We rent modular welding fixtures to car-body shops. Their clamps come back dented, spattered and knocked out of adjustment.
We need a double-acting pneumatic clamp cylinder with a forked rod end, which swings a clamp arm shut and open and signals both positions.

1. Quantity and cost: 4,000 a year, at no more than €90 each delivered, with signal leads.
2. Stroke and force: 100 mm; 1,559 N push and 1,402 N pull, theoretical, at 0.5 MPa. Our clamp calculations use these values.
3. Stall: it must withstand stalling anywhere in its stroke at 1.0 MPa.
4. Motion: it moves up to 80 kg along the rod at up to 500 mm/s, with the speed set on the unit for each direction. Opening ends on the cylinder's own stop and must land softly. Closing ends on the sheet metal.
5. Mounting: our hinge lug and clamp arm are 19 mm thick, with ends of 15 mm radius and parallel 12 mm d9 pins. The hinge pin lies 35 mm beside the rod's axis and, with the clamp open, 97 mm behind the arm's pin. The body rocks 15 degrees each way.
6. Room, without hoses and leads: 200 mm behind the hinge pin, 85 mm along the pins, 120 mm across them.
7. Mass: 2.7 kg at most.
8. Air: filtered but not oiled, through G1/4 fittings. Hoses must connect from either side, or from the side opposite the hinge.
9. Signals: one within the last 5 mm at each end. The closed signal must also be settable over the last 50 mm. Two-wire 24 V DC inputs, M12 A-coded plugs, pins 1 and 4.
10. Welding: spatter lands on the rod, and a cable carrying 8 kA may pass 100 mm from the unit without a false signal.
11. Handling: adjusters must not come out under pressure. Anything mounted outside, except leads, must take 100 N, because people lift units by it.
12. Repair: our depot replaces worn seals with hand tools.

The designer's answer:

**Thrust that passes beside the hinge**

1. *Bore 63 mm, rod 20 mm.* 1,559 N at 0.5 MPa needs 3,118 mm², which is a 63 mm bore. A 25 mm rod leaves only 1,313 N of pull. A 20 mm rod leaves 1,402 N.

2. *The offset sets the guide loads.* Both ends are pinned, so the force runs from pin to pin and pushes the rod sideways. At 1.0 MPa the thrust is 3,117 N.
   - Extended, the side load is 3,117 × 35/197 = 554 N. It acts 246.5 mm ahead of the piston's wear ring, with the bush only 57.5 mm ahead of that ring. The bush bears 554 × 246.5/57.5 = 2,375 N and the ring 1,820 N.
   - Retracted, the side load is 3,117 × 35/97 = 1,125 N, but the guides stand 157.5 mm apart and the bush bears 1,760 N.
   - The rod's bending stress at the bush is 554 N × 189 mm/780 mm³ = 134 MPa. A 16 mm rod would see 260 MPa.
   - A thinner section is the 13.7 mm thread relief in the knuckle. Retracted, it sees about 185 MPa if the tightened shoulder gives no help. C45 steel yields above 300 MPa.

3. *Bearings.* The bronze rod bush is 15 mm long, less 0.6 mm of chamfers, and carries 2,375/(20 × 14.4) = 8.2 MPa. The 5 mm acetal wear ring carries about 6.4 MPa. A pressed bush would need a puller and a press at every change of the rod seal behind it. So the bush slides in by hand, and a spiral ring in a groove keeps it. Friction of 0.1 × 2,375 N and trapped air, 1.0 MPa on 302 mm², load the ring with 540 N, which the groove's shoulder bears at 10 MPa.

**One closed cup, one screwed cover**

4. *No tie rods.* Two end caps on four tie rods need two gaskets and eight nuts, and spatter lodges behind the rods. A barrel with its own floor needs one cover and one gasket, which suits both the €90 and the welding cell.

5. *Aluminium housing.* The cover weighs about 0.3 kg. In iron it would take the unit from 2.4 to about 2.9 kg, over the limit. The barrel must also be non-magnetic for the position sensing.

6. *Hinge ears cast on the cover.* A bolted bracket would need screws where the ports and seals lie. Each ear is 10.25 mm thick. Half of the 3,314 N pin load, 15.5 mm from the slot's floor, gives 13 MPa over the 34 mm deep root. The 19.5 mm slot clears the lug by 0.5 mm.

7. *M66 x 1.5 joint at 150 N m.* This gives about 150/(0.2 × 0.066) = 11.4 kN of preload. Pressure takes 3.5 kN of it. The piston's side load when retracted takes the equivalent of another 4.6 kN at the rim, so the joint stays shut. Both threads are timed, which lines up the ports without a dowel. The barrel's mouth has a 3.5 mm wall, stressed to about 10 MPa by pressure.

**Air from three sides, speed set inside the wall**

8. *Three linked G1/4 ports at each end.* Drillings of 5.5 mm join them, and plugs close the two that aren't used. The fourth side belongs to the ears.

9. *Sunk needles.* Restrictors screwed into the ports would stand out and get knocked. A needle at each end throttles the exhaust, while a check valve lets supply air bypass it. At 500 mm/s the piston sweeps 1.56 l/s. Air at full flow passes about 0.2 l/s for each mm², so the way in needs 7.8 mm². The check valve has 10 mm². A washer and circlip keep each needle in, and a 3 mm key reaches it through the washer.

10. *A cushion for opening only.* A 20 mm spigot enters a lip seal about 12 mm before the end, and the trapped air leaves past a third needle. For 80 kg moving level at 500 mm/s the mean pressure is (10 J/0.012 m + 1,402 N)/2,803 mm² = 0.8 MPa. If the load moves straight down, its 785 N makes that 1.1 MPa. A 35 mm cushion would be gentler, but would put the barrel's end 201 mm behind the hinge. The seal lies 131 mm down the bore, where a pressed retainer would need a puller, so the retainer is screwed in, M30 x 1.

**A piston that carries its magnet**

11. *The nut is the cushion spigot.* It clamps piston and magnet holder against the rod's shoulder with 30/(0.2 × 0.012) = 12.5 kN. The load passes through the piston's hub. The brittle ring magnet is bonded round it with 0.2 mm of end play.

12. *Dry air and spatter.* The rod is hard chromed, the bushes are porous and hold oil, and the bore is greased. From outside, the rod meets a bronze coil scraper, then the lip seal, then the bush.

**Signals beside a welding cable**

13. *Reed switches on a steel rod.* Slots in the barrel would fill with spatter. Switches on a side that the hinge pin points to would make the unit about 94 mm wide, so they sit opposite the ears. Brackets slide on a 7 mm rod and lock with wedge screws. The front switch can move back 66.5 mm before the brackets meet, less the room that the two leads need to turn aside.

14. *An iron hood over each reed.* 8 kA at 100 mm makes 16 mT. The hood should pass about a sixth, 2.7 mT. The piston's magnet gives an estimated 9 to 12 mT at the stroke's end and about 2 mT elsewhere. So a closed reed keeps at least 6.3 mT and drops out at 4 mT, while an open one sees at most 4.7 mT and pulls in at 7 mT.

**Making 4,000 a year**

- Barrel: 6061 cup extruded from a slug, then turned, ported, honed and hard anodised. Solid bar would weigh 1.8 kg before turning.
- Cover: A356, gravity die cast along its axis, with draft on bosses and ears and stock on machined faces.
- Rod: C45 bar, turned, ground and chromed.
- Piston, magnet holder, cushion spigot, seal retainer and spacers: turned.
- Rod and pivot bushes: pressed from powder, sintered and sized.
- Knuckle: C45, drop forged lying flat with 3 degrees of draft, then bored and slotted.
- Needles: headed and rolled. Needle washers and hoods: stamped. Scraper: wound from flat wire.
- Switch rod: bright bar with milled flats. Brackets: sawn from an extruded profile. Cases: moulded in PBT. Boards: FR4.
- Bought: seals, magnet, wear ring, check valves, circlips, spiral ring, port plugs, screws, inserts, and leads with moulded plugs.

**Assembly and depot work**

1. Lay the cushion seal in the barrel's floor and screw its retainer in over it, with low-strength thread locker and a 28 x 3 mm flat bar in its notches.
2. Bond the magnet to the piston and lay the O-ring in its hub. Clamp holder and piston on the rod, fit the rings, grease, and slide the group in.
3. Put scraper, rod seal and rod bush into the cover from inside and push the spiral ring in behind them until it springs into its groove. Press in the pivot bushes. Lay the gasket on and screw the cover home.
4. Fit needles, check valves and plugs.
5. Tighten the knuckle, drill it through with the rod, and pin it.
6. Thread each lead into its case, seat the hood and then the board, solder the cores and pot the case. Screw the switches to their brackets, hook these on the switch rod and set them.

Leads leave through a grommet, and a crimped ferrule in the resin anchors the sheath. Each needs a free loop for the rocking body.

To open a unit, take off the switch rod and the knuckle, then turn the cover by its 36 mm spanner flats. To reach the rod seal, pick out the spiral ring and draw the bush out with a hook. To reach the cushion seal, unscrew its retainer with the flat bar.

**Check against the brief**

1. Cost: not costed. Before release, quotes for parts, leads, assembly and delivery at 4,000 a year must be added up against the €90. The cup barrel, the single joint, the cast-on ears and the powder bushes serve it.
2. Stroke and theoretical forces: met, 100 mm, 1,559 N and 1,402 N. Guide friction of about 0.1 × 2,100 N leaves some 1,350 N of push at full stroke.
3. Stall at 1.0 MPa: met by the stresses above, at both ends of the stroke.
4. 80 kg: met by force. Its weight of 785 N is half the theoretical push and 56% of the pull. 500 mm/s: to be tested, above all from the port farthest from the check valve. Soft opening: to be tested. Closing has no cushion. With no sheet in the clamp, the stop should take only about 0.5 J, which is 80 kg at 110 mm/s. At 500 mm/s the same load brings 10 J, which can break the rod's tail and throw the load, so safe closing with no sheet is missed. Before release, closing must get an air cushion too, tested at this load and speed with no sheet. Still to be worked out are a sleeve on the rod, its seal in the cover's throat, and a needle with its drillings between ports and ears. The model has no closing cushion yet.
5. Mounting: met, with 19.5 mm slots and pins 35 and 97 mm apart. Rocking 15 degrees each way: met at the lug's round end, which clears the slot's floor by 0.5 mm, but not yet behind it. A lug 30 mm wide that stands square to the rod would touch the slot's 5.2 mm corner radii at about 6 degrees. Before release these must shrink to 2 mm, unless the buyer's lug proves to clear them. The pivot bushes have no seals against dirt. Their wear in a welding cell is to be tested before release, and if it's too fast they must get seals.
6. Room: met, at 178, 76.5 and 106 mm.
7. Mass: met, 2.4 kg estimated.
8. Air connections: met on all three sides. A fitting with a 17 mm hexagon clears the switch rod by 0.9 mm. Unoiled air: how long the grease and the bushes' oil last is to be tested.
9. Signals: setting range met. The last 50 mm takes about 47 mm of travel, which leaves 19 mm between the brackets for both leads. Switching within 5 mm: to be tested, about 3 mm expected. Plugs: met, M12 A-coded with two wires on pins 1 and 4. The switches need 5 to 40 mA, and the buyer has yet to say whether the 24 V inputs draw that.
10. Welding field and spatter: to be tested.
11. Captive adjusters: met. 1.0 MPa pushes a needle out with 113 N, which its circlip's groove bears at 7 MPa. 100 N at the middle of the switch rod gives 104 MPa, and its bright steel yields above 350 MPa. The brackets' grip and the cases are to be tested.
12. Repair: met. Piston and needle seals, the rod seal behind its sliding bush and the cushion seal under its screwed retainer all need only hand tools.

design.py (build123d, millimetres) builds the pieces and their assembly, and ends with product, the parts list, where each made piece names the folder of its shop programs. Its other words: bodies: what moves as one, the first standing still; joins: how the copies of a body hold; joints: a tree, each at 0 in the pose drawn; holds_by: the pair that keeps a setting, or hand, or load; lifted: off the floor for this move; flexible: thin and springy; stops: copies that meet at the end of a range; cables: drawn only; order: each copy with the way it comes from, and how far; show: about six seconds of the product at work; stands: false if it is held, hung or bolted down; mounted: what a wall, door or bench holds; hosted: borne by the machine named in part_of; part_of: the larger machine; yearly: how many are made in a year; spec: the ratings, loads, sizes and flows of such a product; drives: what moves each axis; tools: tool points with their payload. Part 1 of 2:

FILE: design.py
"""Pneumatic clamp cylinder for welding fixtures: bore 63, stroke 100, double knuckle, two reed switches.

In the cylinder's own frame z runs along the rod from the closed end, y along the pivot, and the ears point to -x.
A height is a distance from the rod's axis; an angle counts from +x toward +y.
"""

from math import atan2, cos, degrees, hypot, pi, radians, sin, sqrt, tan

from build123d import *


BORE, STROKE, ROD_D = 63, 100, 20
ROLL, PITCH = 23, 2
LEAD_IN = 0.5
PLAY = 0.06
DRILL_POINT = 140

# Barrel
BARREL_D, BARREL_L, FLOOR_Z = 74, 156, 25
DIMPLE_D, DIMPLE_DEPTH = 30, 0.4
POCKET_D, POCKET_Z = 23, 6.5
CUP_D, CUP_Z, CUP_PITCH = 30, 20, 1  # seat of the cushion seal's retainer, which is screwed in
CUP_RELIEF_D, CUP_RELIEF_W = 30.3, 1
MOUTH_D, MOUTH_PITCH = 66, 1.5  # timed in both pieces and tightened to 150 N m, which shears it at 13 MPa
RELIEF_D, RELIEF_Z, RELIEF_W, RAMP_L = 66.4, 141.5, 3, 4  # thread relief and the piston seal's lead-in
PILOT_D, PILOT_L, PILOT_RAMP, MOUTH_SEAT_L = 67, 2.2, 0.8, 4.3  # centres the cover, and the gasket seals in it
GASKET_CORD, GASKET_GROOVE_D, GASKET_GROOVE_W = 2, 63.7, 2.6  # also the relief of the cover's thread
GASKET_Z = BARREL_L - PILOT_L - GASKET_GROOVE_W
MOUTH_THREAD_Z = BARREL_L - MOUTH_SEAT_L - 0.3

# Ports: G1/4 to ISO 228, with flat seats
PORT_D, PORT_PITCH, PORT_DRILL = 13.157, 1.337, 11.8
PORT_THREAD_END, PORT_FLOOR = 23.5, 21
OPEN_PORT, PLUGGED_PORTS = -90, (0, 90)
PORT_ANGLES = (OPEN_PORT, *PLUGGED_PORTS)
REAR_PORT_Z, REAR_FLAT, REAR_FLAT_Z = 10, 35.5, 23
REAR_FACE, SPOT_FACE_D = 35.2, 21
FRONT_PORT_Z, FRONT_FACE, FRONT_FLAT_Z = 175, 34.5, 165.5
PLUG_D, PLUG_HEAD, PLUG_L, PLUG_KEY, PLUG_GROOVE_D, PLUG_GROOVE = 18, 3, 8, 6, 16.8, 1.2
GALLERY_D, GALLERY_MEET, GALLERY_ASIDE = 5.5, 19, 2.4  # they link the ports; 500 mm/s asks for 8 mm2 effective
CHECK_D, CHECK_L, CHECK_WAY, CHECK_DRILL, CHECK_PRESS = 10, 5, 6.5, 9.8, 0.1  # tight over its barbs; it bypasses the speed needle

# Needle valves, set with a 3 mm key through their retainers
SPEED_ANGLE, CUSHION_ANGLE, FRONT_NEEDLE_Z = 45, -135, 167
SPEED_ORIFICE, CUSHION_ORIFICE = 5, 3
SPEED_TIP, CUSHION_TIP = (4, 1), (2.2, 2.7)  # diameter, and depth in the shut seat
NEEDLE_SEAT, NEEDLE_BORE, NEEDLE_BORE_FLOOR, SEAL_RAMP = 16, 12, 25.5, 30
CHAMBER_D, CHAMBER_FLOOR, CHAMBER_W = 9, 16.5, 3.5  # the air's way round the needle
BLEED_D, BLEED_HEIGHT = 3, CHAMBER_FLOOR + CHAMBER_W / 2
BLEED_L = FLOOR_Z - REAR_PORT_Z - CHAMBER_D / 2 + LEAD_IN  # it ends in the chamber's wall, clear of the seat
NEEDLE_THREAD, NEEDLE_PITCH, NEEDLE_THREAD_END = 7, 0.75, CHAMBER_FLOOR + CHAMBER_W
RECESS_D, RECESS_FLOOR, KEEPER_D, KEEPER_T, KEEPER_BORE = 15, 31.5, 14.8, 1, 4.5
CLIP_GROOVE_D, CLIP_GROOVE_W, CLIP_T, CLIP_W, CLIP_LUG, CLIP_EYE = 15.7, 1.1, 1, 2, 3.7, 1.7  # DIN 472, 15 x 1
CLIP_HEIGHT = RECESS_FLOOR + KEEPER_T
NEEDLE_SPOT_D, CLIP_LIP = 17, 1.1  # in the cast cover a spot face ends the lip over the circlip, at DIN 472's edge margin
NEEDLE_SPOT_FACE = CLIP_HEIGHT + CLIP_GROOVE_W + CLIP_LIP
NEEDLE_L, NEEDLE_CONE_Z, NEEDLE_STEM_D, NEEDLE_STEM_L, NEEDLE_THREAD_Z = 12.8, 0.6, 5.6, 1.7, 2.4
NEEDLE_D, NEEDLE_HEAD_L, NEEDLE_KEY, NEEDLE_KEY_DEPTH = 11.85, 3, 3, 4
NEEDLE_GROOVE_D, NEEDLE_GROOVE_W, NEEDLE_RELIEF_D, NEEDLE_RELIEF_W = 10.4, 1.4, 6, 1
NEEDLE_GROOVE_Z, NEEDLE_RELIEF_Z = NEEDLE_L - NEEDLE_HEAD_L / 2, NEEDLE_L - NEEDLE_HEAD_L - NEEDLE_RELIEF_W
NEEDLE_LIFT = 1.5
NEEDLE_TRAVEL = RECESS_FLOOR - NEEDLE_SEAT - NEEDLE_L
NEEDLE_SHUT, NEEDLE_OPEN = (360 * (lift - NEEDLE_LIFT) / NEEDLE_PITCH for lift in (0, NEEDLE_TRAVEL))

# Rod cover
SPIGOT_Z, STOP_Z, STOP_D = 145, 150, 54
RIM_Z, FLANGE_Z = 162, 164
BOSS_W, BOSS_Z, BOSS_END_D, PAD_D, NEEDLE_BOSS_Z = 33, 186, 67, 20, 178
NOSE_D, NOSE_Z, TIP_D, TIP_Z = 40, 202, 30, 205
NOSE_FLATS, NOSE_FLATS_Z, NOSE_FLATS_R = 35.8, 187, 4.2  # milled parallel, for a 36 mm spanner to ISO 691
THROAT_D = (30, 28.2)
AIR_GROOVE_L, AIR_GROOVE_W, AIR_GROOVE_DEPTH = 56, 8, 1.5  # lets air under the piston at the stroke's end
BUSH_D, BUSH_Z, BUSH_L = 28, 178.5, 15
BUSH_PLAY = 0.03  # it slides in by hand, so that the depot can reach the rod seal behind it
BUSH_RING_D, BUSH_RING_W, BUSH_RING_T, BUSH_RING_GROOVE_W = 29.4, 2.2, 1.2, 1.3  # a circlip's lugs would touch the rod
BUSH_RING_GAP = 4.5  # the throat closes it by 3.8 on the way in
ROD_SEAL_D, ROD_SEAL_L, GLAND_L = 26, 5, 5.5  # the bush stops on the step to the seal's gland
GLAND_Z = BUSH_Z + BUSH_L
SCRAPER_SEAT_D, LIP_D, LIP_Z = 23, 20.6, 203.5
SCRAPER_W, SCRAPER_T, SCRAPER_PITCH, SCRAPER_COILS = 1.2, 0.25, 0.3, 4
SCRAPER_BORE = ROD_D - 0.3  # as wound: the rod springs it open
SCRAPER_L = SCRAPER_COILS * SCRAPER_PITCH + SCRAPER_T
CAST_DRAFT, EAR_DRAFT, CAST_STOCK, CAST_R = 2, 1, 1, 1.5

# Ears and knuckle: 19.5 mm slots and 12 mm pins, H8/d9. The pins go in at the fixture.
SLOT_W, FORK_W, EYE_R, PIN_D = 19.5, 40, 15, 12
PIVOT_X, PIVOT_Z = -35, 178
EAR_Z, EAR_HEEL_X, EAR_SLANT, EAR_ROOT_X = 159, -41, 30, -10
SLOT_FLOOR_X, SLOT_Z, SLOT_CORNER = -19.5, 158.5, 5.2
PIVOT_BUSH_D, PIVOT_BUSH_L, PIVOT_PRESS, PIVOT_CLOSING = 15, 9.5, 0.035, 0.02  # sized over by as much as pressing closes its bore
PIVOT_FLANGE_D, PIVOT_FLANGE_T, PIVOT_SINK_D, PIVOT_SINK = 16.6, 1.5, 17, 2  # the flange stops the bush short of the slot
PIVOT_BUSH_Y = FORK_W / 2 - PIVOT_SINK + PIVOT_FLANGE_T - PIVOT_BUSH_L
KNUCKLE_Z, FORK_Z, CROTCH_Z, KNUCKLE_EYE_Z = 230, 245, 257.5, 275
SHANK_D, SOCKET_D = 30, 20.2
DOG_PAD_X, DOG_PAD_W, DOG_PAD_Z = 18.5, 35, 241
FORGE_DRAFT, FORGE_STOCK, FORGE_R = 3, 2.2, 1.5
LOCK_PIN_D, LOCK_PIN_L, LOCK_PIN_Z = 3, 30, 250  # the rod is drilled through its tightened knuckle

# Rod and piston
ROD_NECK_Z, ROD_SHOULDER_Z, ROD_END_Z = STOP_Z - STROKE, 238.5, 257
ROD_THREAD, ROD_PITCH, ROD_RELIEF_D, ROD_RELIEF_W = 16, 1.5, 13.7, 2.5
FLATS_AF, FLATS_Z, FLATS_L, FLATS_RAMP = 17, 224, 10, 30  # the ramps lead the rod seal over them
NECK_D, NUT_FACE_Z = 13, 32
TAIL_THREAD, TAIL_PITCH, TAIL_Z, TAIL_RELIEF_D, TAIL_RELIEF_Z = 12, 1.25, 17, 10.2, 30  # 30 N m, with thread locker
CUSHION_Z, CUSHION_TAPER_L, CUSHION_NOSE_D = 9, 3, 18
CUSHION_KEY, CUSHION_KEY_L, CUSHION_THREAD_END, CUSHION_DRILL = 10, 4, TAIL_Z - 2, 10.8
PISTON_D, PISTON_HOLLOW_D, PISTON_HOLLOW = 62, 54, 0.6
WEAR_RING_Z, WEAR_RING_W, WEAR_RING_T, WEAR_GROOVE_D = 26, 5, 2, 58.9
SEAL_GROOVE_Z, SEAL_GROOVE_W, SEAL_GROOVE_D = 32, 4, 54
MAGNET_Z, MAGNET_L, MAGNET_D, MAGNET_BORE = 37, 7, 61, 38
MAGNET_PLAY = 0.2  # the nut's load passes through the hub, and spares the brittle magnet
HOLDER_Z, HOLDER_D = MAGNET_Z + MAGNET_L + MAGNET_PLAY, 52
NECK_CORD, NECK_SEAL_D, NECK_SEAL_L = 1.5, 15.4, 2.1
CUP_L, CUP_WALL, CUP_TOP, CUP_BORE, CUP_NOTCH = 4.8, 1.5, 0.8, 23, 3.2  # the notches take a 28 x 3 flat bar

# Switch rod and brackets
SEAT_Y, SEAT_Z, SEAT_D, SEAT_FACE = -12, (20, 160.5), 8, 33.5  # a pair beside each pair of ports
M4_DRILL, M4_CLEAR, M4_MOUTH, SEAT_THREAD_L, SEAT_DRILL_L = 3.3, 4.3, 4.6, 6.5, 8.5
BUTTON_D, BUTTON_L = 7.6, 16
RAIL_D, RAIL_X, RAIL_OVERHANG, RAIL_FLAT_L, RAIL_FLAT = 7, 41.5, 4, 8.5, 2.5
RAIL_L = SEAT_Z[1] - SEAT_Z[0] + 2 * RAIL_OVERHANG
RAIL_HOLES = (RAIL_OVERHANG, RAIL_L - RAIL_OVERHANG)
SPACER_D, SPACER_L = 7, RAIL_X - RAIL_FLAT - SEAT_FACE
BRACKET_TOP, BRACKET_FOOT, BRACKET_HEEL_X = -2, -21, 33
BRACKET_BACK = ((55, -7), (50, -18.5), (46.5, BRACKET_FOOT))
BRACKET_SLOT = 7.1
CLAMP_X, CLAMP_PITCH, CLAMP_D, CLAMP_L = 38, 16, 4, 8
SCREW_POINT = 0.12  # a screw's chamfer, as a share of its diameter
FIXING_X, FIXING_PITCH, FIXING_GRIP, FIXING_CLEAR, FIXING_SINK = 51.5, 20.5, 4, 3.4, 6
SWITCH_Z = (138.5, 41)

# Switch: x along its length with the lead at -x, z away from the barrel, +y toward the bracket
SWITCH_L, SWITCH_W, SWITCH_H, SWITCH_FACE = 31, 12.5, 18, 37.05
OUTLET_Z, OUTLET_D, OUTLET_L, OUTLET_BORE = 6.5, 11, 2, 7.5
CASE_WALL, CASE_ROOM, WELL_L, LENS_D, MOULD_DRAFT = 1.5, 11.2, 13, 3, 0.6
INSERT_D, INSERT_L = 4, 6
SHIELD_X, SHIELD_W, SHIELD_H, SHIELD_T = (-2.8, 13.8), 9.2, 10.4, 0.8
SHIELD_FLAP_W = SHIELD_W - 4 * SHIELD_T
BOARD_X, BOARD_W, BOARD_T, BOARD_Z = (-9.3, 12.4), 9.1, 0.8, 1.8
TONGUE_X, TONGUE_W = -3.1, 6.8  # the part of the board that lies in the shield
RIB_X, RIB_T, RIB_GAP = -3.9, 1, 7.4  # the board lies on two ribs and a post, whose peg places it
POST_AT, POST_D, POST_HOLE, PEG_D, PEG_L, PEG_HOLE = (9.5, 0.6), 2, 2.5, 1.2, 1.2, 1.3
REED_X = 5.5  # toward the stroke's end, so that the magnet stops short of the reed
LEAD_D, SLEEVE_D, GROMMET_D, GROMMET_NOSE, GROMMET_LIP = 6, 6.8, 8.5, 2, 1
FERRULE_D, FERRULE_L, FERRULE_FLANGE_D, FERRULE_T, SHEATH_END_X = 7, 3, 8.4, 0.5, -8.5  # anchors the sheath in the resin
CORE_D, CORE_PAD_X, CORE_PITCH = 1.4, -4.9, 4.6  # 0.34 mm2

# Plug: M12 x 1, A-coded, IEC 61076-2-101
M12_D, M12_GRIP_L, M12_RELIEF_L, M12_KNURL_L, M12_RING_L, M12_THREAD_L, CAP_D = 14.5, 24, 10, 5, 10.5, 7, 13.4
M12_GRIP_FLATS, M12_GRIP_Z, M12_COLLAR_D = 12, 16, 13.8
M12_BEAD_D, M12_BEAD_Z, M12_BEAD_L = 11.5, 6, 2  # keeps the coupling captive

BARREL_R = BARREL_D / 2
RAIL_ANGLE = degrees(atan2(SEAT_Y, RAIL_X))
ON_BASE = (Align.CENTER, Align.CENTER, Align.MIN)
HANGING = (Align.CENTER, Align.CENTER, Align.MAX)


def slope(angle):
    return tan(radians(angle))


def half_section(*corners):
    """The half section of a round piece, from (diameter, z) corners."""
    with BuildSketch(Plane.XZ) as section:
        Polygon(*[(d / 2, z) for d, z in corners], align=None)
    return section.sketch


def ring_section(bore, outside, length, edge):
    """The half section of a ring on z = 0, chamfered all round."""
    with BuildSketch(Plane.XZ) as section:
        with Locations((bore / 2, 0)):
            Rectangle((outside - bore) / 2, length, align=Align.MIN)
        chamfer(section.vertices(), edge)
    return section.sketch


def groove_section(root, outside, z, width):
    return half_section((root, z), (outside, z), (outside, z + width), (root, z + width))


def radial(angle, z, height=0, aside=0):
    """A place whose z points away from the rod's axis."""
    return Rot(0, 0, angle) * Pos(height, aside, z) * Rot(0, 90, 0)


REAR_SEATS, FRONT_SEATS = ([radial(angle, z, aside=SEAT_Y) for angle in PORT_ANGLES] for z in SEAT_Z)


def drill_tip(d, angle=DRILL_POINT):
    return d / 2 / slope(angle / 2)


def drilled(d, depth):
    """The room that a twist drill leaves, from z = 0 along +z."""
    with BuildPart() as room:
        revolve(half_section((0, 0), (d, 0), (d, depth), (0, depth + drill_tip(d, 118))), Axis.Z)
    return room.part


def port_room(face):
    with BuildPart() as room:
        revolve(half_section(
            (0, PORT_FLOOR), (PORT_DRILL, PORT_FLOOR), (PORT_DRILL, PORT_THREAD_END), (PORT_D, PORT_THREAD_END),
            (PORT_D, face), (0, face)), Axis.Z)
    return room.part


def check_room():
    shoulder = PORT_FLOOR - CHECK_L
    with BuildPart() as room:
        revolve(half_section(
            (0, ROD_D / 2), (CHECK_WAY, ROD_D / 2), (CHECK_WAY, shoulder), (CHECK_DRILL, shoulder),
            (CHECK_DRILL, shoulder + LEAD_IN), (CHECK_D, shoulder + LEAD_IN),
            (CHECK_D, PORT_FLOOR - 0.3), (CHECK_D + 0.6, PORT_FLOOR), (0, PORT_FLOOR)), Axis.Z)
    return room.part


def needle_room(orifice):
    core = NEEDLE_THREAD - NEEDLE_PITCH
    with BuildPart() as room:
        revolve(half_section(
            (0, ROD_D / 2), (orifice, ROD_D / 2), (orifice, NEEDLE_SEAT), (core, NEEDLE_SEAT), (core, CHAMBER_FLOOR),
            (CHAMBER_D, CHAMBER_FLOOR), (CHAMBER_D, NEEDLE_THREAD_END),
            (NEEDLE_THREAD, NEEDLE_THREAD_END), (NEEDLE_THREAD, NEEDLE_BORE_FLOOR), (NEEDLE_BORE, NEEDLE_BORE_FLOOR),
            (NEEDLE_BORE, RECESS_FLOOR - drill_tip(LEAD_IN, 2 * SEAL_RAMP)), (NEEDLE_BORE + LEAD_IN, RECESS_FLOOR),
            (RECESS_D, RECESS_FLOOR), (RECESS_D, BARREL_R + 1), (0, BARREL_R + 1)), Axis.Z)
        with Locations((0, 0, CLIP_HEIGHT)):
            Cylinder(CLIP_GROOVE_D / 2, CLIP_GROOVE_W, align=ON_BASE)
    return room.part


def seat_room():
    """A spot-faced M4 hole for the switch rod."""
    thread_end, drill_end = SEAT_FACE - SEAT_THREAD_L, SEAT_FACE - SEAT_DRILL_L
    with BuildPart() as room:
        revolve(half_section(
            (0, drill_end - drill_tip(M4_DRILL)), (M4_DRILL, drill_end), (M4_DRILL, thread_end), (4, thread_end),
            (4, SEAT_FACE - (M4_MOUTH - 4) / 2), (M4_MOUTH, SEAT_FACE), (SEAT_D, SEAT_FACE), (SEAT_D, BARREL_R + 1), (0, BARREL_R + 1)), Axis.Z)
    return room.part


def galleries(port_z, face, needle_z):
    """Start and end of the four drillings that go in at the ports' mouths and meet in pairs between them."""
    ways = []
    for angle, z in ((SPEED_ANGLE, needle_z), (-SPEED_ANGLE, port_z)):
        end = radial(angle, z, GALLERY_MEET).position
        for port in (angle - SPEED_ANGLE, angle + SPEED_ANGLE):
            mouth = Plane(radial(port, port_z, face))
            toward = (end.project_to_plane(mouth) - mouth.origin).normalized()
            ways.append((mouth.origin - toward * GALLERY_ASIDE, end))
    return ways


def air_ways(port_z, face, needle_z):
    """The rooms at one end: three ports, their galleries, the speed needle's and the check valve's."""
    rooms = [radial(angle, port_z) * port_room(face) for angle in PORT_ANGLES]
    rooms += [radial(OPEN_PORT, port_z) * check_room(), radial(SPEED_ANGLE, needle_z) * needle_room(SPEED_ORIFICE)]
    for start, end in galleries(port_z, face, needle_z):
        rooms.append(Plane(start, z_dir=end - start) * drilled(GALLERY_D, (end - start).length))
    return rooms


BARREL_INSIDE = [
    (PILOT_D + 2 * LEAD_IN, BARREL_L), (PILOT_D, BARREL_L - PILOT_RAMP), (PILOT_D, BARREL_L - MOUTH_SEAT_L),
    (MOUTH_D, MOUTH_THREAD_Z), (MOUTH_D, RELIEF_Z + RELIEF_W), (RELIEF_D, RELIEF_Z + RELIEF_W),
    (RELIEF_D, RELIEF_Z), (MOUTH_D - MOUTH_PITCH, RELIEF_Z), (BORE, RELIEF_Z - RAMP_L), (BORE, FLOOR_Z)]
BARREL_POCKET = [
    (CUP_D + 2 * LEAD_IN, FLOOR_Z), (CUP_D, FLOOR_Z - LEAD_IN), (CUP_D, CUP_Z + CUP_RELIEF_W),
    (CUP_RELIEF_D, CUP_Z + CUP_RELIEF_W), (CUP_RELIEF_D, CUP_Z), (POCKET_D, CUP_Z), (POCKET_D, POCKET_Z)]


def make_barrel():
    with BuildPart() as barrel:
        revolve(half_section(
            (0, DIMPLE_DEPTH), (DIMPLE_D, DIMPLE_DEPTH), (DIMPLE_D, 0), (BARREL_D - 0.6, 0), (BARREL_D, 0.3),
            (BARREL_D, BARREL_L - 0.3), (BARREL_D - 0.6, BARREL_L), *BARREL_INSIDE, *BARREL_POCKET, (0, POCKET_Z)), Axis.Z)
        with Locations(*[radial(angle, 0, REAR_FLAT) for angle in PORT_ANGLES]):
            Box(2 * REAR_FLAT_Z, BOSS_W, 5, align=ON_BASE, mode=Mode.SUBTRACT)
        with Locations(*[radial(angle, REAR_PORT_Z, REAR_FACE) for angle in PORT_ANGLES]):
            Cylinder(SPOT_FACE_D / 2, 5, align=ON_BASE, mode=Mode.SUBTRACT)
        for room in air_ways(REAR_PORT_Z, REAR_FACE, REAR_PORT_Z):
            add(room, mode=Mode.SUBTRACT)
        with Locations(radial(CUSHION_ANGLE, REAR_PORT_Z)):
            add(needle_room(CUSHION_ORIFICE), mode=Mode.SUBTRACT)
        with Locations(Rot(0, 0, CUSHION_ANGLE) * Pos(BLEED_HEIGHT, 0, FLOOR_Z) * Rot(180, 0, 0)):  # trapped air leaves here
            add(drilled(BLEED_D, BLEED_L), mode=Mode.SUBTRACT)
        with Locations(*REAR_SEATS):
            add(seat_room(), mode=Mode.SUBTRACT)
    return barrel.part


def crown_r(z):
    """The radius of the cone that bounds the cover's bosses."""
    return BARREL_R - (BARREL_R - BOSS_END_D / 2) * (z - RIM_Z) / (BOSS_Z - RIM_Z)


def ear_walls():
    """The two drafted walls that the ears' outline is cut from."""
    top = PIVOT_Z + EYE_R + 1
    lean = slope(EAR_DRAFT)
    inner = SLOT_W / 2 - CAST_STOCK
    with BuildPart() as walls:
        with BuildSketch(Plane.YZ):
            wall = Polygon(
                (inner - (PIVOT_Z - EAR_Z) * lean, EAR_Z), (FORK_W / 2 + (PIVOT_Z - EAR_Z) * lean, EAR_Z),
                (FORK_W / 2 - (top - PIVOT_Z) * lean, top), (inner + (top - PIVOT_Z) * lean, top), align=None)
            mirror(wall, Plane.YZ)
        extrude(amount=BARREL_D + EYE_R, dir=(-1, 0, 0))
    return walls.part


def cover_ears():
    shoulder = (PIVOT_X - EYE_R * cos(radians(EAR_SLANT)), PIVOT_Z - EYE_R * sin(radians(EAR_SLANT)))
    front = PIVOT_Z + EYE_R
    with BuildPart() as ears:
        with BuildSketch(Plane.XZ):
            with BuildLine():
                Polyline((PIVOT_X, front), (EAR_ROOT_X - 1, front), (EAR_ROOT_X, EAR_Z), (EAR_HEEL_X, EAR_Z), shoulder)
                ThreePointArc(shoulder, (PIVOT_X - EYE_R, PIVOT_Z), (PIVOT_X, front))
            make_face()
        extrude(amount=FORK_W, both=True)
        add(ear_walls(), mode=Mode.INTERSECT)
        cheeks = ears.faces().sort_by(Axis.Y)
        fillet((cheeks[0].edges() + cheeks[-1].edges()).filter_by(lambda edge: edge.center().Z > EAR_Z + 1), 0.8)
    return ears.part


def port_pad():
    """A round seat on a boss, along +z from the rod's axis, with stock on its face."""
    back = FRONT_PORT_Z - RIM_Z
    with BuildPart() as pad:
        with BuildSketch() as outline:
            with Locations(((back - PAD_D / 2) / 2, 0)):
                Trapezoid(PAD_D + 1.8, back + PAD_D / 2, 90 - CAST_DRAFT, rotation=90)
            fillet(outline.vertices().group_by(Axis.X)[0], PAD_D / 2)
        extrude(amount=BARREL_R)
        split(bisect_by=Plane((0, 0, FRONT_FACE + 0.4), z_dir=(-slope(EAR_DRAFT), 0, 1)), keep=Keep.BOTTOM)
    return pad.part


def cover_nose():
    """The hub round the bush and the seal."""
    spread = 2 * (NOSE_Z - RIM_Z) * slope(CAST_DRAFT)
    with BuildPart() as nose:
        revolve(half_section(
            (0, RIM_Z), (NOSE_D + spread, RIM_Z), (NOSE_D, NOSE_Z), (TIP_D + 0.4, NOSE_Z), (TIP_D, TIP_Z), (0, TIP_Z)), Axis.Z)
        rims = nose.edges().filter_by(GeomType.CIRCLE).sort_by(SortBy.RADIUS)
        fillet([rims[0], rims[2]], 1)
    return nose.part


def cover_core():
    """The die's pin, which stands in the nose and leaves the spigot free for the feeder."""
    tip_d = LIP_D - 2 * CAST_STOCK
    with BuildPart() as core:
        with Locations((0, 0, TIP_Z)):
            Cone(tip_d / 2 - (TIP_Z - FLANGE_Z) * slope(CAST_DRAFT), tip_d / 2, TIP_Z - FLANGE_Z, align=HANGING)
        fillet(core.edges().sort_by(Axis.Z)[0], 2 * CAST_R)
    return core.part


def cover_casting():
    """The rod cover as it leaves the die."""
    back, shoulder, spigot = SPIGOT_Z - CAST_STOCK, BARREL_L - CAST_STOCK, PILOT_D / 2 + CAST_STOCK
    top = BOSS_Z + 0.1
    with BuildPart() as casting:
        with BuildSketch(Plane.XY.offset(RIM_Z)) as bosses:
            Rectangle(BOSS_W, BARREL_D + 10)
            Rectangle(BARREL_R + 5, BOSS_W, align=(Align.MIN, Align.CENTER))
            fillet(bosses.vertices().sort_by_distance((0, 0, 0))[:2], 2 * CAST_R)
        extrude(amount=BOSS_Z - RIM_Z, taper=CAST_DRAFT)
        fillet(casting.edges().group_by(Axis.Z)[-1], CAST_R)
        with Locations((0, 0, back)):
            Cylinder(BARREL_D, FLANGE_Z - back, align=ON_BASE)
        fillet(casting.edges().filter_by_position(Axis.Z, FLANGE_Z - 0.01, FLANGE_Z + 0.01), CAST_R)
        with Locations((0, 0, RIM_Z)):  # the speed needle's boss
            Box(BARREL_R, BARREL_R, NEEDLE_BOSS_Z - RIM_Z, align=Align.MIN)
        with BuildSketch(Plane.XZ) as crown:
            Polygon((0, back), (spigot, back), (spigot + 0.4, shoulder), (crown_r(EAR_Z) - 0.15, shoulder),
                    (crown_r(EAR_Z), EAR_Z), (crown_r(BOSS_Z), top), (0, top), align=None)
            fillet(crown.vertices().group_by(Axis.Y)[-1].sort_by(Axis.X)[-1], CAST_R)
            fillet(crown.vertices().sort_by_distance((spigot, shoulder, 0))[0], CAST_R)
        revolve(axis=Axis.Z, mode=Mode.INTERSECT)
        with Locations(*[radial(angle, FRONT_PORT_Z) for angle in PORT_ANGLES]):
            add(port_pad())
        add(cover_nose())
        add(cover_ears())
        add(cover_core(), mode=Mode.SUBTRACT)
    return casting.part


COVER_OUTSIDE = [
    (MOUTH_D - 2, SPIGOT_Z), (MOUTH_D, SPIGOT_Z + 1), (MOUTH_D, BARREL_L - PILOT_L), (PILOT_D - PLAY - 0.4, BARREL_L - PILOT_L),
    (PILOT_D - PLAY, BARREL_L - PILOT_L + 0.3), (PILOT_D - PLAY, BARREL_L), (BARREL_D - 0.2, BARREL_L), (BARREL_D + 1.8, BARREL_L + 1)]
COVER_INSIDE = [
    (STOP_D + 2 * LEAD_IN, SPIGOT_Z), (STOP_D, SPIGOT_Z + LEAD_IN), (STOP_D, STOP_Z), (THROAT_D[0], STOP_Z),
    (THROAT_D[1], BUSH_Z - BUSH_RING_GROOVE_W), (BUSH_RING_D, BUSH_Z - BUSH_RING_GROOVE_W), (BUSH_RING_D, BUSH_Z),
    (BUSH_D, BUSH_Z), (BUSH_D, GLAND_Z), (ROD_SEAL_D, GLAND_Z),
    (ROD_SEAL_D, GLAND_Z + GLAND_L), (SCRAPER_SEAT_D, GLAND_Z + GLAND_L), (SCRAPER_SEAT_D, LIP_Z),
    (LIP_D, LIP_Z), (LIP_D, TIP_Z + 1)]


def make_rod_cover():
    with BuildPart() as cover:
        add(cover_casting())
        revolve(half_section(
            (0, SPIGOT_Z - 2), (COVER_OUTSIDE[-1][0], SPIGOT_Z - 2), *COVER_OUTSIDE[::-1], *COVER_INSIDE, (0, TIP_Z + 1)),
            Axis.Z, mode=Mode.SUBTRACT)
        revolve(groove_section(GASKET_GROOVE_D, PILOT_D, GASKET_Z, GASKET_GROOVE_W), Axis.Z, mode=Mode.SUBTRACT)
        with BuildSketch(Plane.XY.offset(SPIGOT_Z)):
            SlotOverall(AIR_GROOVE_L, AIR_GROOVE_W, rotation=-SPEED_ANGLE)
        extrude(amount=STOP_Z + AIR_GROOVE_DEPTH - SPIGOT_Z, mode=Mode.SUBTRACT)
        for side in (1, -1):
            with BuildSketch(Plane.XZ.offset(side * NOSE_FLATS / 2)), Locations((EAR_ROOT_X, NOSE_FLATS_Z)):
                RectangleRounded(NOSE_D, NOSE_D, NOSE_FLATS_R, align=Align.MIN)
            extrude(amount=side * 5, mode=Mode.SUBTRACT)
        with Locations(*[radial(angle, FRONT_FLAT_Z, FRONT_FACE) for angle in PORT_ANGLES]):
            Box(BOSS_W, BOSS_W, 5, align=(Align.MAX, Align.CENTER, Align.MIN), mode=Mode.SUBTRACT)
        for room in air_ways(FRONT_PORT_Z, FRONT_FACE, FRONT_NEEDLE_Z):
            add(room, mode=Mode.SUBTRACT)
        with Locations(radial(SPEED_ANGLE, FRONT_NEEDLE_Z, NEEDLE_SPOT_FACE)):
            Cylinder(NEEDLE_SPOT_D / 2, 5, align=ON_BASE, mode=Mode.SUBTRACT)
        with Locations(*FRONT_SEATS):
            add(seat_room(), mode=Mode.SUBTRACT)
        with BuildSketch(Plane.YZ.offset(SLOT_FLOOR_X)):
            with Locations((0, SLOT_Z)):
                RectangleRounded(SLOT_W, BARREL_D, SLOT_CORNER, align=(Align.CENTER, Align.MIN))
        extrude(amount=-BARREL_R, mode=Mode.SUBTRACT)
        with Locations(*[Pos(PIVOT_X, side * FORK_W / 2, PIVOT_Z) * Rot(-side * 90, 0, 0) for side in (1, -1)]):
            CounterBoreHole(PIVOT_BUSH_D / 2, PIVOT_SINK_D / 2, PIVOT_SINK, FORK_W / 2)
            with Locations((0, 0, -PIVOT_SINK)):
                Cone(PIVOT_BUSH_D / 2, PIVOT_BUSH_D / 2 + 0.3, 0.3, align=HANGING, mode=Mode.SUBTRACT)
    return cover.part


ROD_TAIL = [
    (TAIL_THREAD - 2, TAIL_Z), (TAIL_THREAD, TAIL_Z + 1), (TAIL_THREAD, TAIL_RELIEF_Z + ROD_RELIEF_W),
    (NECK_D - PLAY, TAIL_RELIEF_Z + ROD_RELIEF_W + 1), (NECK_D - PLAY, ROD_NECK_Z)]
ROD_NOSE = [(ROD_THREAD - 2, ROD_END_Z), (ROD_THREAD, ROD_END_Z - 1), (ROD_THREAD, ROD_SHOULDER_Z), (ROD_D - 1.5, ROD_SHOULDER_Z)]


def make_piston_rod():
    with BuildPart() as rod:
        revolve(half_section(
            (0, TAIL_Z), *ROD_TAIL, (ROD_D - PLAY, ROD_NECK_Z), (ROD_D - PLAY, ROD_SHOULDER_Z - 2), *ROD_NOSE[::-1],
            (0, ROD_END_Z)), Axis.Z)
        revolve(groove_section(ROD_RELIEF_D, ROD_D, ROD_SHOULDER_Z, ROD_RELIEF_W), Axis.Z, mode=Mode.SUBTRACT)
        with BuildSketch(Plane.XZ):  # the tail's relief has a full radius, since it bears the blow at the stroke's end
            with Locations((TAIL_RELIEF_D / 2, TAIL_RELIEF_Z)):
                SlotOverall(ROD_D, ROD_RELIEF_W, align=Align.MIN)
        revolve(axis=Axis.Z, mode=Mode.SUBTRACT)
        rise = (ROD_D - FLATS_AF) / 2
        with BuildSketch(Plane.YZ):
            with Locations((0, FLATS_Z)), PolarLocations(FLATS_AF / 2 + rise / 2, 2):
                Trapezoid(FLATS_L + 2 * rise / slope(FLATS_RAMP), rise, FLATS_RAMP, rotation=90)
        extrude(amount=ROD_D / 2, both=True, mode=Mode.SUBTRACT)
        with Locations(radial(0, LOCK_PIN_Z)):
            Hole(LOCK_PIN_D / 2)
    return rod.part


PISTON_OUTSIDE = [
    (MAGNET_BORE - 1.2, HOLDER_Z), (MAGNET_BORE - MAGNET_PLAY, HOLDER_Z - LEAD_IN), (MAGNET_BORE - MAGNET_PLAY, MAGNET_Z),
    (PISTON_D - 0.6, MAGNET_Z), (PISTON_D, MAGNET_Z - 0.3)]
PISTON_FRONT = [(NECK_SEAL_D + 0.6, HOLDER_Z), (NECK_SEAL_D, HOLDER_Z - 0.3), (NECK_SEAL_D, HOLDER_Z - NECK_SEAL_L), (NECK_D, HOLDER_Z - NECK_SEAL_L)]
PISTON_BACK = [
    (PISTON_HOLLOW_D, FLOOR_Z), (PISTON_HOLLOW_D - 2 * PISTON_HOLLOW, FLOOR_Z + PISTON_HOLLOW),
    (SOCKET_D + 2 * LEAD_IN, FLOOR_Z + PISTON_HOLLOW), (SOCKET_D, FLOOR_Z + PISTON_HOLLOW + LEAD_IN),
    (SOCKET_D, NUT_FACE_Z), (NECK_D, NUT_FACE_Z)]
PISTON_GROOVES = [(WEAR_GROOVE_D, WEAR_RING_Z, WEAR_RING_W), (SEAL_GROOVE_D, SEAL_GROOVE_Z, SEAL_GROOVE_W)]


def make_piston():
    with BuildPart() as piston:
        revolve(half_section(
            *PISTON_BACK[::-1], (PISTON_D - 0.6, FLOOR_Z), (PISTON_D, FLOOR_Z + 0.3), *PISTON_OUTSIDE[::-1], *PISTON_FRONT), Axis.Z)
        for d, z, width in PISTON_GROOVES:
            revolve(groove_section(d, BORE, z, width), Axis.Z, mode=Mode.SUBTRACT)
    return piston.part


def make_magnet_holder():
    with BuildPart() as holder:
        revolve(ring_section(NECK_D, HOLDER_D, ROD_NECK_Z - HOLDER_Z, 0.4), Axis.Z)
    return holder.part


def make_cushion_spigot():
    """Also the nut that clamps the piston on the rod."""
    with BuildPart() as spigot:
        revolve(half_section(
            (0, CUSHION_Z), (CUSHION_NOSE_D, CUSHION_Z), (ROD_D, CUSHION_Z + CUSHION_TAPER_L), (ROD_D, NUT_FACE_Z - LEAD_IN),
            (ROD_D - 2 * LEAD_IN, NUT_FACE_Z), (TAIL_THREAD, NUT_FACE_Z), (TAIL_THREAD, CUSHION_THREAD_END),
            (CUSHION_DRILL, CUSHION_THREAD_END), (CUSHION_DRILL, CUSHION_Z + CUSHION_KEY_L),
            (0, CUSHION_Z + CUSHION_KEY_L - drill_tip(CUSHION_DRILL))), Axis.Z)
        with BuildSketch(Plane.XY.offset(CUSHION_Z)):
            RegularPolygon(CUSHION_KEY / 2, 6, major_radius=False)
        extrude(amount=CUSHION_KEY_L, mode=Mode.SUBTRACT)
    return spigot.part


def make_seal_retainer():
    inside, rim = CUP_D - 2 * CUP_WALL, CUP_D - 2 * LEAD_IN
    with BuildPart() as cup:
        revolve(half_section(
            (inside, 0), (rim, 0), (CUP_D, LEAD_IN), (CUP_D, CUP_L - LEAD_IN), (rim, CUP_L), (CUP_BORE, CUP_L),
            (CUP_BORE, CUP_L - CUP_TOP), (inside, CUP_L - CUP_TOP)), Axis.Z)
        with Locations((0, 0, CUP_L)):  # the bar lands on the wall, clear of the seal
            Box(2 * CUP_D, CUP_NOTCH, CUP_TOP, align=HANGING, mode=Mode.SUBTRACT)
    return cup.part


def bush_section(bore, outside, length, flange=None):
    """Its chamfers end in a land, so that the punches have no feather edge. flange: diameter and thickness, at the top."""
    edge, land = 0.3, 0.15
    end = [(bore, edge), (bore + 2 * land, edge), (bore + 2 * (land + edge), 0),
           (outside - 2 * (land + edge), 0), (outside - 2 * land, edge), (outside, edge)]
    top = [*end[:3], (flange[0], 0), flange, (outside, flange[1])] if flange else end
    return half_section(*end, *[(d, length - z) for d, z in top[::-1]])


def make_rod_bush():
    with BuildPart() as bush:
        revolve(bush_section(ROD_D, BUSH_D - BUSH_PLAY, BUSH_L), Axis.Z)
    return bush.part


def make_pivot_bush():
    with BuildPart() as bush:
        revolve(bush_section(PIN_D + PIVOT_CLOSING, PIVOT_BUSH_D + PIVOT_PRESS, PIVOT_BUSH_L, (PIVOT_FLANGE_D, PIVOT_FLANGE_T)), Axis.Z)
    return bush.part


def make_coil_scraper():
    with BuildPart() as coil:
        Cylinder(SCRAPER_BORE / 2 + SCRAPER_W, SCRAPER_L, align=ON_BASE)
        Hole(SCRAPER_BORE / 2)
    return coil.part


def needle_outline(orifice, tip, thread_d):
    """From the tip to the head; the cone meets the seat's edge at z = 0."""
    (tip_d, tip_l), under_head = tip, NEEDLE_L - NEEDLE_HEAD_L
    return [
        (0, -tip_l), (tip_d, -tip_l), (orifice + (orifice - tip_d) * NEEDLE_CONE_Z / tip_l, NEEDLE_CONE_Z),
        (NEEDLE_STEM_D, NEEDLE_STEM_L), (thread_d, NEEDLE_THREAD_Z), (thread_d, under_head), (NEEDLE_D, under_head),
        (NEEDLE_D, NEEDLE_L), (0, NEEDLE_L)]


NEEDLE_GROOVES = [
    (NEEDLE_RELIEF_D, NEEDLE_RELIEF_Z, NEEDLE_RELIEF_W), (NEEDLE_GROOVE_D, NEEDLE_GROOVE_Z - NEEDLE_GROOVE_W / 2, NEEDLE_GROOVE_W)]


def needle(orifice, tip):
    with BuildPart() as stem:
        revolve(half_section(*needle_outline(orifice, tip, NEEDLE_THREAD)), Axis.Z)
        for d, z, width in NEEDLE_GROOVES:
            revolve(groove_section(d, NEEDLE_BORE, z, width), Axis.Z, mode=Mode.SUBTRACT)
        with BuildSketch(Plane.XY.offset(NEEDLE_L)):
            RegularPolygon(NEEDLE_KEY / 2, 6, major_radius=False)
        extrude(amount=-NEEDLE_KEY_DEPTH, mode=Mode.SUBTRACT)
    return stem.part


def make_speed_needle():
    return needle(SPEED_ORIFICE, SPEED_TIP)


def make_cushion_needle():
    return needle(CUSHION_ORIFICE, CUSHION_TIP)


def make_needle_retainer():
    """A washer under a circlip: the needle's head stops on it."""
    with BuildPart() as ring:
        Cylinder(KEEPER_D / 2, KEEPER_T, align=ON_BASE)
        Hole(KEEPER_BORE / 2)
    return ring.part


def knuckle_forging():
    """The knuckle as forged, parted at y = 0, with its eye at the origin."""
    back, fork = KNUCKLE_Z - FORGE_STOCK - KNUCKLE_EYE_Z, FORK_Z - KNUCKLE_EYE_Z
    half = EYE_R + FORK_W / 4 * slope(FORGE_DRAFT)
    corners = hypot(2 * EYE_R, FORK_W)
    with BuildPart() as forging:
        with BuildSketch(Plane.XZ):
            with BuildLine():
                Polyline((-half, 0), (-half, back), (half, back), (half, 0))
                ThreePointArc((half, 0), (0, half), (-half, 0))
            make_face()
        extrude(amount=FORK_W / 2, taper=FORGE_DRAFT)
        fillet(forging.edges().group_by(Axis.Y)[0], FORGE_R)
        revolve(half_section(
            (SHANK_D - 4, back - 1), (corners + 2, back - 1), (corners + 2, fork), (corners, fork), (SHANK_D, back + FORGE_STOCK)),
            Axis.Z, mode=Mode.SUBTRACT)
        with BuildPart() as pad:  # seat for a limit-switch dog
            with BuildSketch(Plane.XZ) as outline:
                with Locations((EYE_R / 2, back)):
                    Rectangle(DOG_PAD_X - EYE_R / 2, DOG_PAD_Z - KNUCKLE_EYE_Z - back, align=Align.MIN)
                fillet(outline.vertices(), 2 * FORGE_R)
            extrude(amount=DOG_PAD_W / 2, taper=FORGE_DRAFT)
            fillet(pad.edges().group_by(Axis.Y)[0], 1)
        mirror(about=Plane.XZ)
    return forging.part


def make_knuckle():
    with BuildPart() as knuckle:
        add(knuckle_forging())
        split(bisect_by=Plane.XY.offset(KNUCKLE_Z - KNUCKLE_EYE_Z))
        with Locations((0, 0, CROTCH_Z - KNUCKLE_EYE_Z)):
            Box(FORK_W, SLOT_W, FORK_W, align=ON_BASE, mode=Mode.SUBTRACT)
        with Locations(Pos(0, 0, KNUCKLE_Z - KNUCKLE_EYE_Z) * Rot(180, 0, 0)):
            CounterBoreHole(ROD_THREAD / 2, SOCKET_D / 2, ROD_SHOULDER_Z - KNUCKLE_Z, CROTCH_Z - KNUCKLE_Z)
            CounterSinkHole(SOCKET_D / 2, SOCKET_D / 2 + LEAD_IN, 1, 90)
        with Locations(*[radial(angle, 0, FORK_W / 2) for angle in (90, -90)]):
            CounterSinkHole(PIN_D / 2, PIN_D / 2 + LEAD_IN, FORK_W / 2, 90)
        with Locations(radial(0, LOCK_PIN_Z - KNUCKLE_EYE_Z)):
            Hole(LOCK_PIN_D / 2)
    return knuckle.part


def make_switch_rod():
    with BuildPart() as rail:
        Cylinder(RAIL_D / 2, RAIL_L, align=ON_BASE)
        chamfer(rail.edges().filter_by(GeomType.CIRCLE), LEAD_IN)
        with Locations(*[radial(angle, z, RAIL_FLAT) for z in (0, RAIL_L) for angle in (0, 180)]):
            Box(2 * RAIL_FLAT_L, RAIL_D, RAIL_D, align=ON_BASE, mode=Mode.SUBTRACT)
        with Locations(*[radial(0, z) for z in RAIL_HOLES]):
            Hole(M4_CLEAR / 2)
    return rail.part


def make_spacer():
    with BuildPart() as spacer:
        Cylinder(SPACER_D / 2, SPACER_L, align=ON_BASE)
        Hole(M4_CLEAR / 2)
    return spacer.part


def bracket_section():
    """The extruded profile, about the switch rod's axis."""
    with BuildSketch() as section:
        with Locations((-RAIL_X, -SEAT_Y)):
            Polygon((BRACKET_HEEL_X, BRACKET_FOOT), *BRACKET_BACK[::-1], (BRACKET_BACK[0][0], BRACKET_TOP),
                    (BRACKET_HEEL_X, BRACKET_TOP), align=None)
            Circle(SWITCH_FACE, mode=Mode.SUBTRACT)
        SlotCenterPoint((-RAIL_D, 0), (0, 0), BRACKET_SLOT, mode=Mode.SUBTRACT)
        fillet(section.vertices().sort_by_distance((0, 0, 0))[2:], 0.5)
    return section.sketch


def make_switch_bracket():
    with BuildPart() as bracket:
        extrude(bracket_section(), SWITCH_L / 2, both=True)
        with Locations(Plane.XZ.offset(SEAT_Y - BRACKET_FOOT)):
            with Locations((CLAMP_X - RAIL_X, 0)), GridLocations(0, CLAMP_PITCH, 1, 2):
                Hole(CLAMP_D / 2, SEAT_Y - BRACKET_FOOT + 1)
            with Locations((FIXING_X - RAIL_X, 0)), GridLocations(0, FIXING_PITCH, 1, 2):
                CounterBoreHole(FIXING_CLEAR / 2, FIXING_SINK / 2, BRACKET_TOP - FIXING_GRIP - BRACKET_FOOT)
    return bracket.part


def case_room():
    """The room in the switch case, with the lamp's well between the screws."""
    width = SWITCH_W - 2 * CASE_WALL
    with BuildPart() as room:
        with BuildSketch():
            RectangleRounded(SWITCH_L - 2 * CASE_WALL, width, 0.7)
        extrude(amount=CASE_ROOM, taper=MOULD_DRAFT)
        fillet(room.edges().group_by(Axis.Z)[-1], 0.4)
        with BuildSketch(Plane.XY.offset(CASE_ROOM)):
            RectangleRounded(WELL_L, width - 1.4, 0.7)
        extrude(amount=SWITCH_H - CASE_WALL - CASE_ROOM, taper=2 * MOULD_DRAFT)
        fillet(room.edges().group_by(Axis.Z)[-1], 0.4)
        with BuildSketch(Plane.XY.offset(BOARD_Z + BOARD_T)):  # the board's seats
            with Locations((RIB_X, 0)), GridLocations(0, RIB_GAP + CASE_WALL, 1, 2):
                Rectangle(RIB_T, CASE_WALL)
            with Locations(POST_AT):
                Circle(POST_D / 2)
        extrude(amount=SWITCH_H - BOARD_Z - BOARD_T, taper=-MOULD_DRAFT, mode=Mode.SUBTRACT)
        with Locations((*POST_AT, BOARD_Z + BOARD_T)):
            Cone(PEG_D / 2 - 0.1, PEG_D / 2, PEG_L, align=HANGING, mode=Mode.SUBTRACT)
    return room.part


def case_screw_holes():
    with BuildPart() as holes:
        with Locations(Plane.XZ.offset(-SWITCH_W / 2)), Locations((0, FIXING_X - SWITCH_FACE)), GridLocations(FIXING_PITCH, 0, 2, 1):
            Cylinder(INSERT_D / 2, INSERT_L + LEAD_IN, align=ON_BASE)
            Cone(FIXING_CLEAR / 2 + 0.15, FIXING_CLEAR / 2, SWITCH_W, align=ON_BASE)
    return holes.part


def case_block():
    """Square to the bracket and at the outlet, drafted on the other two sides."""
    lean = SWITCH_H * slope(MOULD_DRAFT)
    with BuildPart() as block:
        with BuildSketch():
            Rectangle(SWITCH_L, SWITCH_W)
        with BuildSketch(Plane.XY.offset(SWITCH_H)), Locations((-lean / 2, lean / 2)):
            Rectangle(SWITCH_L - lean, SWITCH_W - lean)
        loft(ruled=True)
        with Locations(radial(180, OUTLET_Z, SWITCH_L / 2)):
            Cone(OUTLET_D / 2, OUTLET_D / 2 - 0.2, OUTLET_L, align=ON_BASE)
    return block.part


def make_switch_case():
    with BuildPart() as case:
        add(case_block())
        add(case_room(), mode=Mode.SUBTRACT)
        add(case_screw_holes(), mode=Mode.SUBTRACT)
        with Locations(radial(180, OUTLET_Z, -SHEATH_END_X)):
            Cylinder(OUTLET_BORE / 2, SWITCH_L, align=ON_BASE, mode=Mode.SUBTRACT)
        Hole(LENS_D / 2)
    return case.part


def make_switch_shield():
    """An iron hood, open toward the barrel and the lead, that leads welding fields round the reed."""
    start, end = SHIELD_X
    bend_x = end - 2 * SHIELD_T
    with BuildPart() as shield:
        with BuildSketch(Plane.YZ.offset(start)) as channel:
            Rectangle(SHIELD_W, SHIELD_H, align=(Align.CENTER, Align.MAX))
            fillet(channel.vertices().group_by(Axis.Y)[-1], 2 * SHIELD_T)
            with Locations((0, -SHIELD_T)):
                RectangleRounded(SHIELD_W - 2 * SHIELD_T, 2 * SHIELD_H, SHIELD_T, align=(Align.CENTER, Align.MAX), mode=Mode.SUBTRACT)
        extrude(amount=bend_x - SHIELD_T - start)
        with BuildSketch(Plane.XZ) as flap:
            with Locations((end, 0)):
                Rectangle(3 * SHIELD_T, SHIELD_H, align=Align.MAX)
            fillet(flap.vertices().sort_by_distance((end, 0, 0))[0], 2 * SHIELD_T)
            with Locations((end - SHIELD_T, -SHIELD_T)):
                RectangleRounded(SHIELD_H, 2 * SHIELD_H, SHIELD_T, align=Align.MAX, mode=Mode.SUBTRACT)
        extrude(amount=SHIELD_FLAP_W / 2, both=True)
        Hole(LENS_D / 2)
        with Locations(POST_AT):
            Hole(POST_HOLE / 2)
    return shield.part


BOARD_SIDE = [(BOARD_X[0], BOARD_W / 2), (TONGUE_X - 0.5, BOARD_W / 2), (TONGUE_X - 0.5, TONGUE_W / 2 + 0.5), (TONGUE_X, TONGUE_W / 2),
              (BOARD_X[1], TONGUE_W / 2)]
BOARD_OUTLINE = [*[(x, -y) for x, y in BOARD_SIDE], *BOARD_SIDE[::-1]]


def make_switch_board():
    with BuildPart() as board:
        with BuildSketch():
            Polygon(*BOARD_OUTLINE, align=None)
        extrude(amount=BOARD_T)
        with Locations(POST_AT):
            Hole(PEG_HOLE / 2)
    return board.part


# Bought parts

def make_ring_magnet():
    with BuildPart() as magnet:
        revolve(ring_section(MAGNET_BORE, MAGNET_D, MAGNET_L, LEAD_IN), Axis.Z)
    return magnet.part


def make_wear_ring():
    with BuildPart() as band:
        revolve(ring_section(WEAR_GROOVE_D, WEAR_GROOVE_D + 2 * WEAR_RING_T, WEAR_RING_W - 0.1, 0.2), Axis.Z)
        with Locations((BORE / 2, 0, 0)):
            Box(10, 1.5, 20, rotation=(30, 0, 0), mode=Mode.SUBTRACT)
    return band.part


def make_piston_seal():
    with BuildPart() as seal:
        with BuildSketch(Plane.XZ) as section:
            with Locations((SEAL_GROOVE_D / 2, 0)):
                Rectangle(5.2, 3, align=(Align.MIN, Align.CENTER))
            fillet(section.vertices().group_by(Axis.X)[-1], 1.4)
        revolve(axis=Axis.Z)
    return seal.part

def make_rod_seal():
    """A U-cup, its lips toward the pressure, with a wiper."""
    with BuildPart() as seal:
        revolve(half_section(
            (ROD_SEAL_D + 0.5, 0.2), (ROD_SEAL_D, ROD_SEAL_L), (SCRAPER_SEAT_D - 0.1, ROD_SEAL_L), (SCRAPER_SEAT_D - 0.1, 6.4),
            (ROD_D + 1.8, 7.8), (ROD_D - 0.5, 7.8), (ROD_D + 0.8, 5.8), (ROD_D + 0.4, 3), (ROD_D - 0.7, 0.2), (ROD_D + 1.4, 0),
            (SCRAPER_SEAT_D, 2.6), (ROD_SEAL_D - 1.4, 0)), Axis.Z)
    return seal.part


def make_cushion_seal():
    with BuildPart() as seal:
        revolve(half_section(
            (ROD_D + 1.5, 0), (ROD_D + 6, 0), (ROD_D + 6, 3.6), (ROD_D + 3.8, 3.6), (ROD_D + 3, 1.8), (ROD_D + 1.2, 3.6),
            (ROD_D - 0.6, 3.2)), Axis.Z)
        with Locations((0, 0, 3.6)), PolarLocations(ROD_D / 2 + 2.5, 6):  # supply air lifts the seal and passes these notches
            Box(2.6, 4, 1.6, mode=Mode.SUBTRACT)
    return seal.part


def o_ring(bore, cord):
    with BuildPart() as ring:
        Torus((bore + cord) / 2, cord / 2)
    return ring.part


def make_barrel_gasket():
    return o_ring(GASKET_GROOVE_D, GASKET_CORD)  # as stretched into its groove


def make_piston_gasket():
    return o_ring(NECK_D, NECK_CORD)


def make_needle_seal():
    return o_ring(10, 1)


def make_port_seal():
    return o_ring(13.2, 1.5)


def make_check_valve():
    with BuildPart() as valve:
        Cylinder((CHECK_D + CHECK_PRESS) / 2, CHECK_L, align=HANGING)
        chamfer(valve.edges().sort_by(Axis.Z)[0], 0.7)
        with Locations((0, 0, 0), (0, 0, -CHECK_L)):
            Hole(CHECK_WAY / 2, 1.5)
    return valve.part


def make_port_plug():
    with BuildPart() as plug:
        Cylinder(PLUG_D / 2, PLUG_HEAD, align=ON_BASE)
        fillet(plug.edges().sort_by(Axis.Z)[-1], 1)
        Cylinder(PLUG_GROOVE_D / 2, PLUG_GROOVE, align=ON_BASE, mode=Mode.SUBTRACT)
        with Locations((0, 0, PLUG_GROOVE)):
            Cylinder(PORT_D / 2, PLUG_GROOVE + PLUG_L, align=HANGING)
        with BuildSketch(Plane.XY.offset(PLUG_HEAD)):
            RegularPolygon(PLUG_KEY / 2, 6, major_radius=False)
        extrude(amount=-PLUG_KEY, mode=Mode.SUBTRACT)
        with Locations((0, 0, PLUG_HEAD)):
            Cone(PLUG_KEY / 2 - 0.2, PLUG_KEY / 2 + 1, 0.7, align=HANGING, mode=Mode.SUBTRACT)
    return plug.part


def make_circlip():
    """As it sits in its groove, its gap toward +x."""
    lug_r = RECESS_D / 2 - CLIP_LUG / 2
    with BuildPart() as clip:
        with BuildSketch():
            Circle(CLIP_GROOVE_D / 2)
            with Locations((CLIP_W / 5, 0)):
                Circle(CLIP_GROOVE_D / 2 - 4 * CLIP_W / 5, mode=Mode.SUBTRACT)
            with PolarLocations(lug_r, 2, -32, 128):
                Circle(CLIP_LUG / 2)
                Circle(CLIP_EYE / 2, mode=Mode.SUBTRACT)
            Polygon((0, 0), (RECESS_D, -RECESS_D / 3), (RECESS_D, RECESS_D / 3), align=None, mode=Mode.SUBTRACT)
        extrude(amount=CLIP_T)
    return clip.part


def make_bush_ring():
    """A single-turn spiral ring, as it sits in its groove, its gap toward +x."""
    with BuildPart() as ring:
        Cylinder(BUSH_RING_D / 2, BUSH_RING_T, align=ON_BASE)
        Hole(BUSH_RING_D / 2 - BUSH_RING_W)
        Box(BUSH_RING_D, BUSH_RING_GAP, BUSH_RING_T, align=(Align.MIN, Align.CENTER, Align.MIN), mode=Mode.SUBTRACT)
    return ring.part


def make_spring_pin():
    with BuildPart() as pin:
        revolve(ring_section(LOCK_PIN_D - 1.2, LOCK_PIN_D, LOCK_PIN_L, 0.2), Axis.Z)
        Box(LOCK_PIN_D, 0.3, LOCK_PIN_L, align=(Align.MIN, Align.CENTER, Align.MIN), mode=Mode.SUBTRACT)
    return pin.part


def socket_screw(d, length, head, key):
    """head: the (diameter, z) corners of the head, from its bearing face up."""
    point, top = SCREW_POINT * d, head[-1][1]
    with BuildPart() as screw:
        revolve(half_section((0, -length), (d - 2 * point, -length), (d, point - length), (d, 0), *head, (0, top)), Axis.Z)
        with BuildSketch(Plane.XY.offset(top)):
            RegularPolygon(key / 2, 6, major_radius=False)
        extrude(amount=-0.55 * top, mode=Mode.SUBTRACT)
    return screw.part


def make_clamp_screw():
    return socket_screw(CLAMP_D, CLAMP_L, [(7, 0), (7, 3.6), (6.3, 4)], 3)


def make_switch_screw():
    return socket_screw(3, 16, [(5.5, 0), (5.5, 2.7), (5, 3)], 2.5)


def make_button_screw():
    return socket_screw(4, BUTTON_L, [(BUTTON_D, 0), (BUTTON_D, 0.3), (6.9, 0.9), (5.2, 1.7), (3.1, 2.2)], 2.5)


def make_insert():
    with BuildPart() as insert:
        Cylinder(INSERT_D / 2, INSERT_L, align=HANGING)
        Hole(1.5)
    return insert.part


def make_lamp_lens():
    with BuildPart() as lens:
        Cylinder(LENS_D / 2 + 0.4, 0.6, align=ON_BASE)
        fillet(lens.edges().sort_by(Axis.Z)[-1], 0.5)
        Cylinder(LENS_D / 2 - 0.1, 12.7, align=HANGING)
    return lens.part


def make_grommet():
    with BuildPart() as grommet:
        Cylinder(GROMMET_D / 2, GROMMET_NOSE, align=ON_BASE)
        fillet(grommet.edges().sort_by(Axis.Z)[-1], 0.8)
        Cylinder(OUTLET_BORE / 2 + 0.2, OUTLET_L + CASE_WALL, align=HANGING)
        with Locations((0, 0, -OUTLET_L - CASE_WALL)):
            Cone(OUTLET_BORE / 2, GROMMET_D / 2, GROMMET_LIP, align=HANGING)
        Hole(LEAD_D / 2)
    return grommet.part


def make_ferrule():
    """Crimped on the sheath. Its flange is wider than the case's outlet."""
    with BuildPart() as ferrule:
        Cylinder(FERRULE_FLANGE_D / 2, FERRULE_T, align=HANGING)
        Cylinder(FERRULE_D / 2, FERRULE_L, align=HANGING)
        Hole(LEAD_D / 2)
    return ferrule.part


def make_potting():
    with BuildPart() as resin:
        add(case_room())
        with Locations((BOARD_X[0], 0, BOARD_Z)):
            Box(SWITCH_L, SWITCH_W, SWITCH_H, align=(Align.MIN, Align.CENTER, Align.MIN), mode=Mode.SUBTRACT)
        add(Pos(0, 0, CASE_ROOM) * make_switch_shield(), mode=Mode.SUBTRACT)
        add(OUTLET * make_grommet(), mode=Mode.SUBTRACT)
        add(OUTLET * BEHIND_GROMMET * make_ferrule(), mode=Mode.SUBTRACT)
        with Locations(OUTLET):
            Cylinder(LEAD_D / 2, SWITCH_L / 2, align=HANGING, mode=Mode.SUBTRACT)
    return resin.part
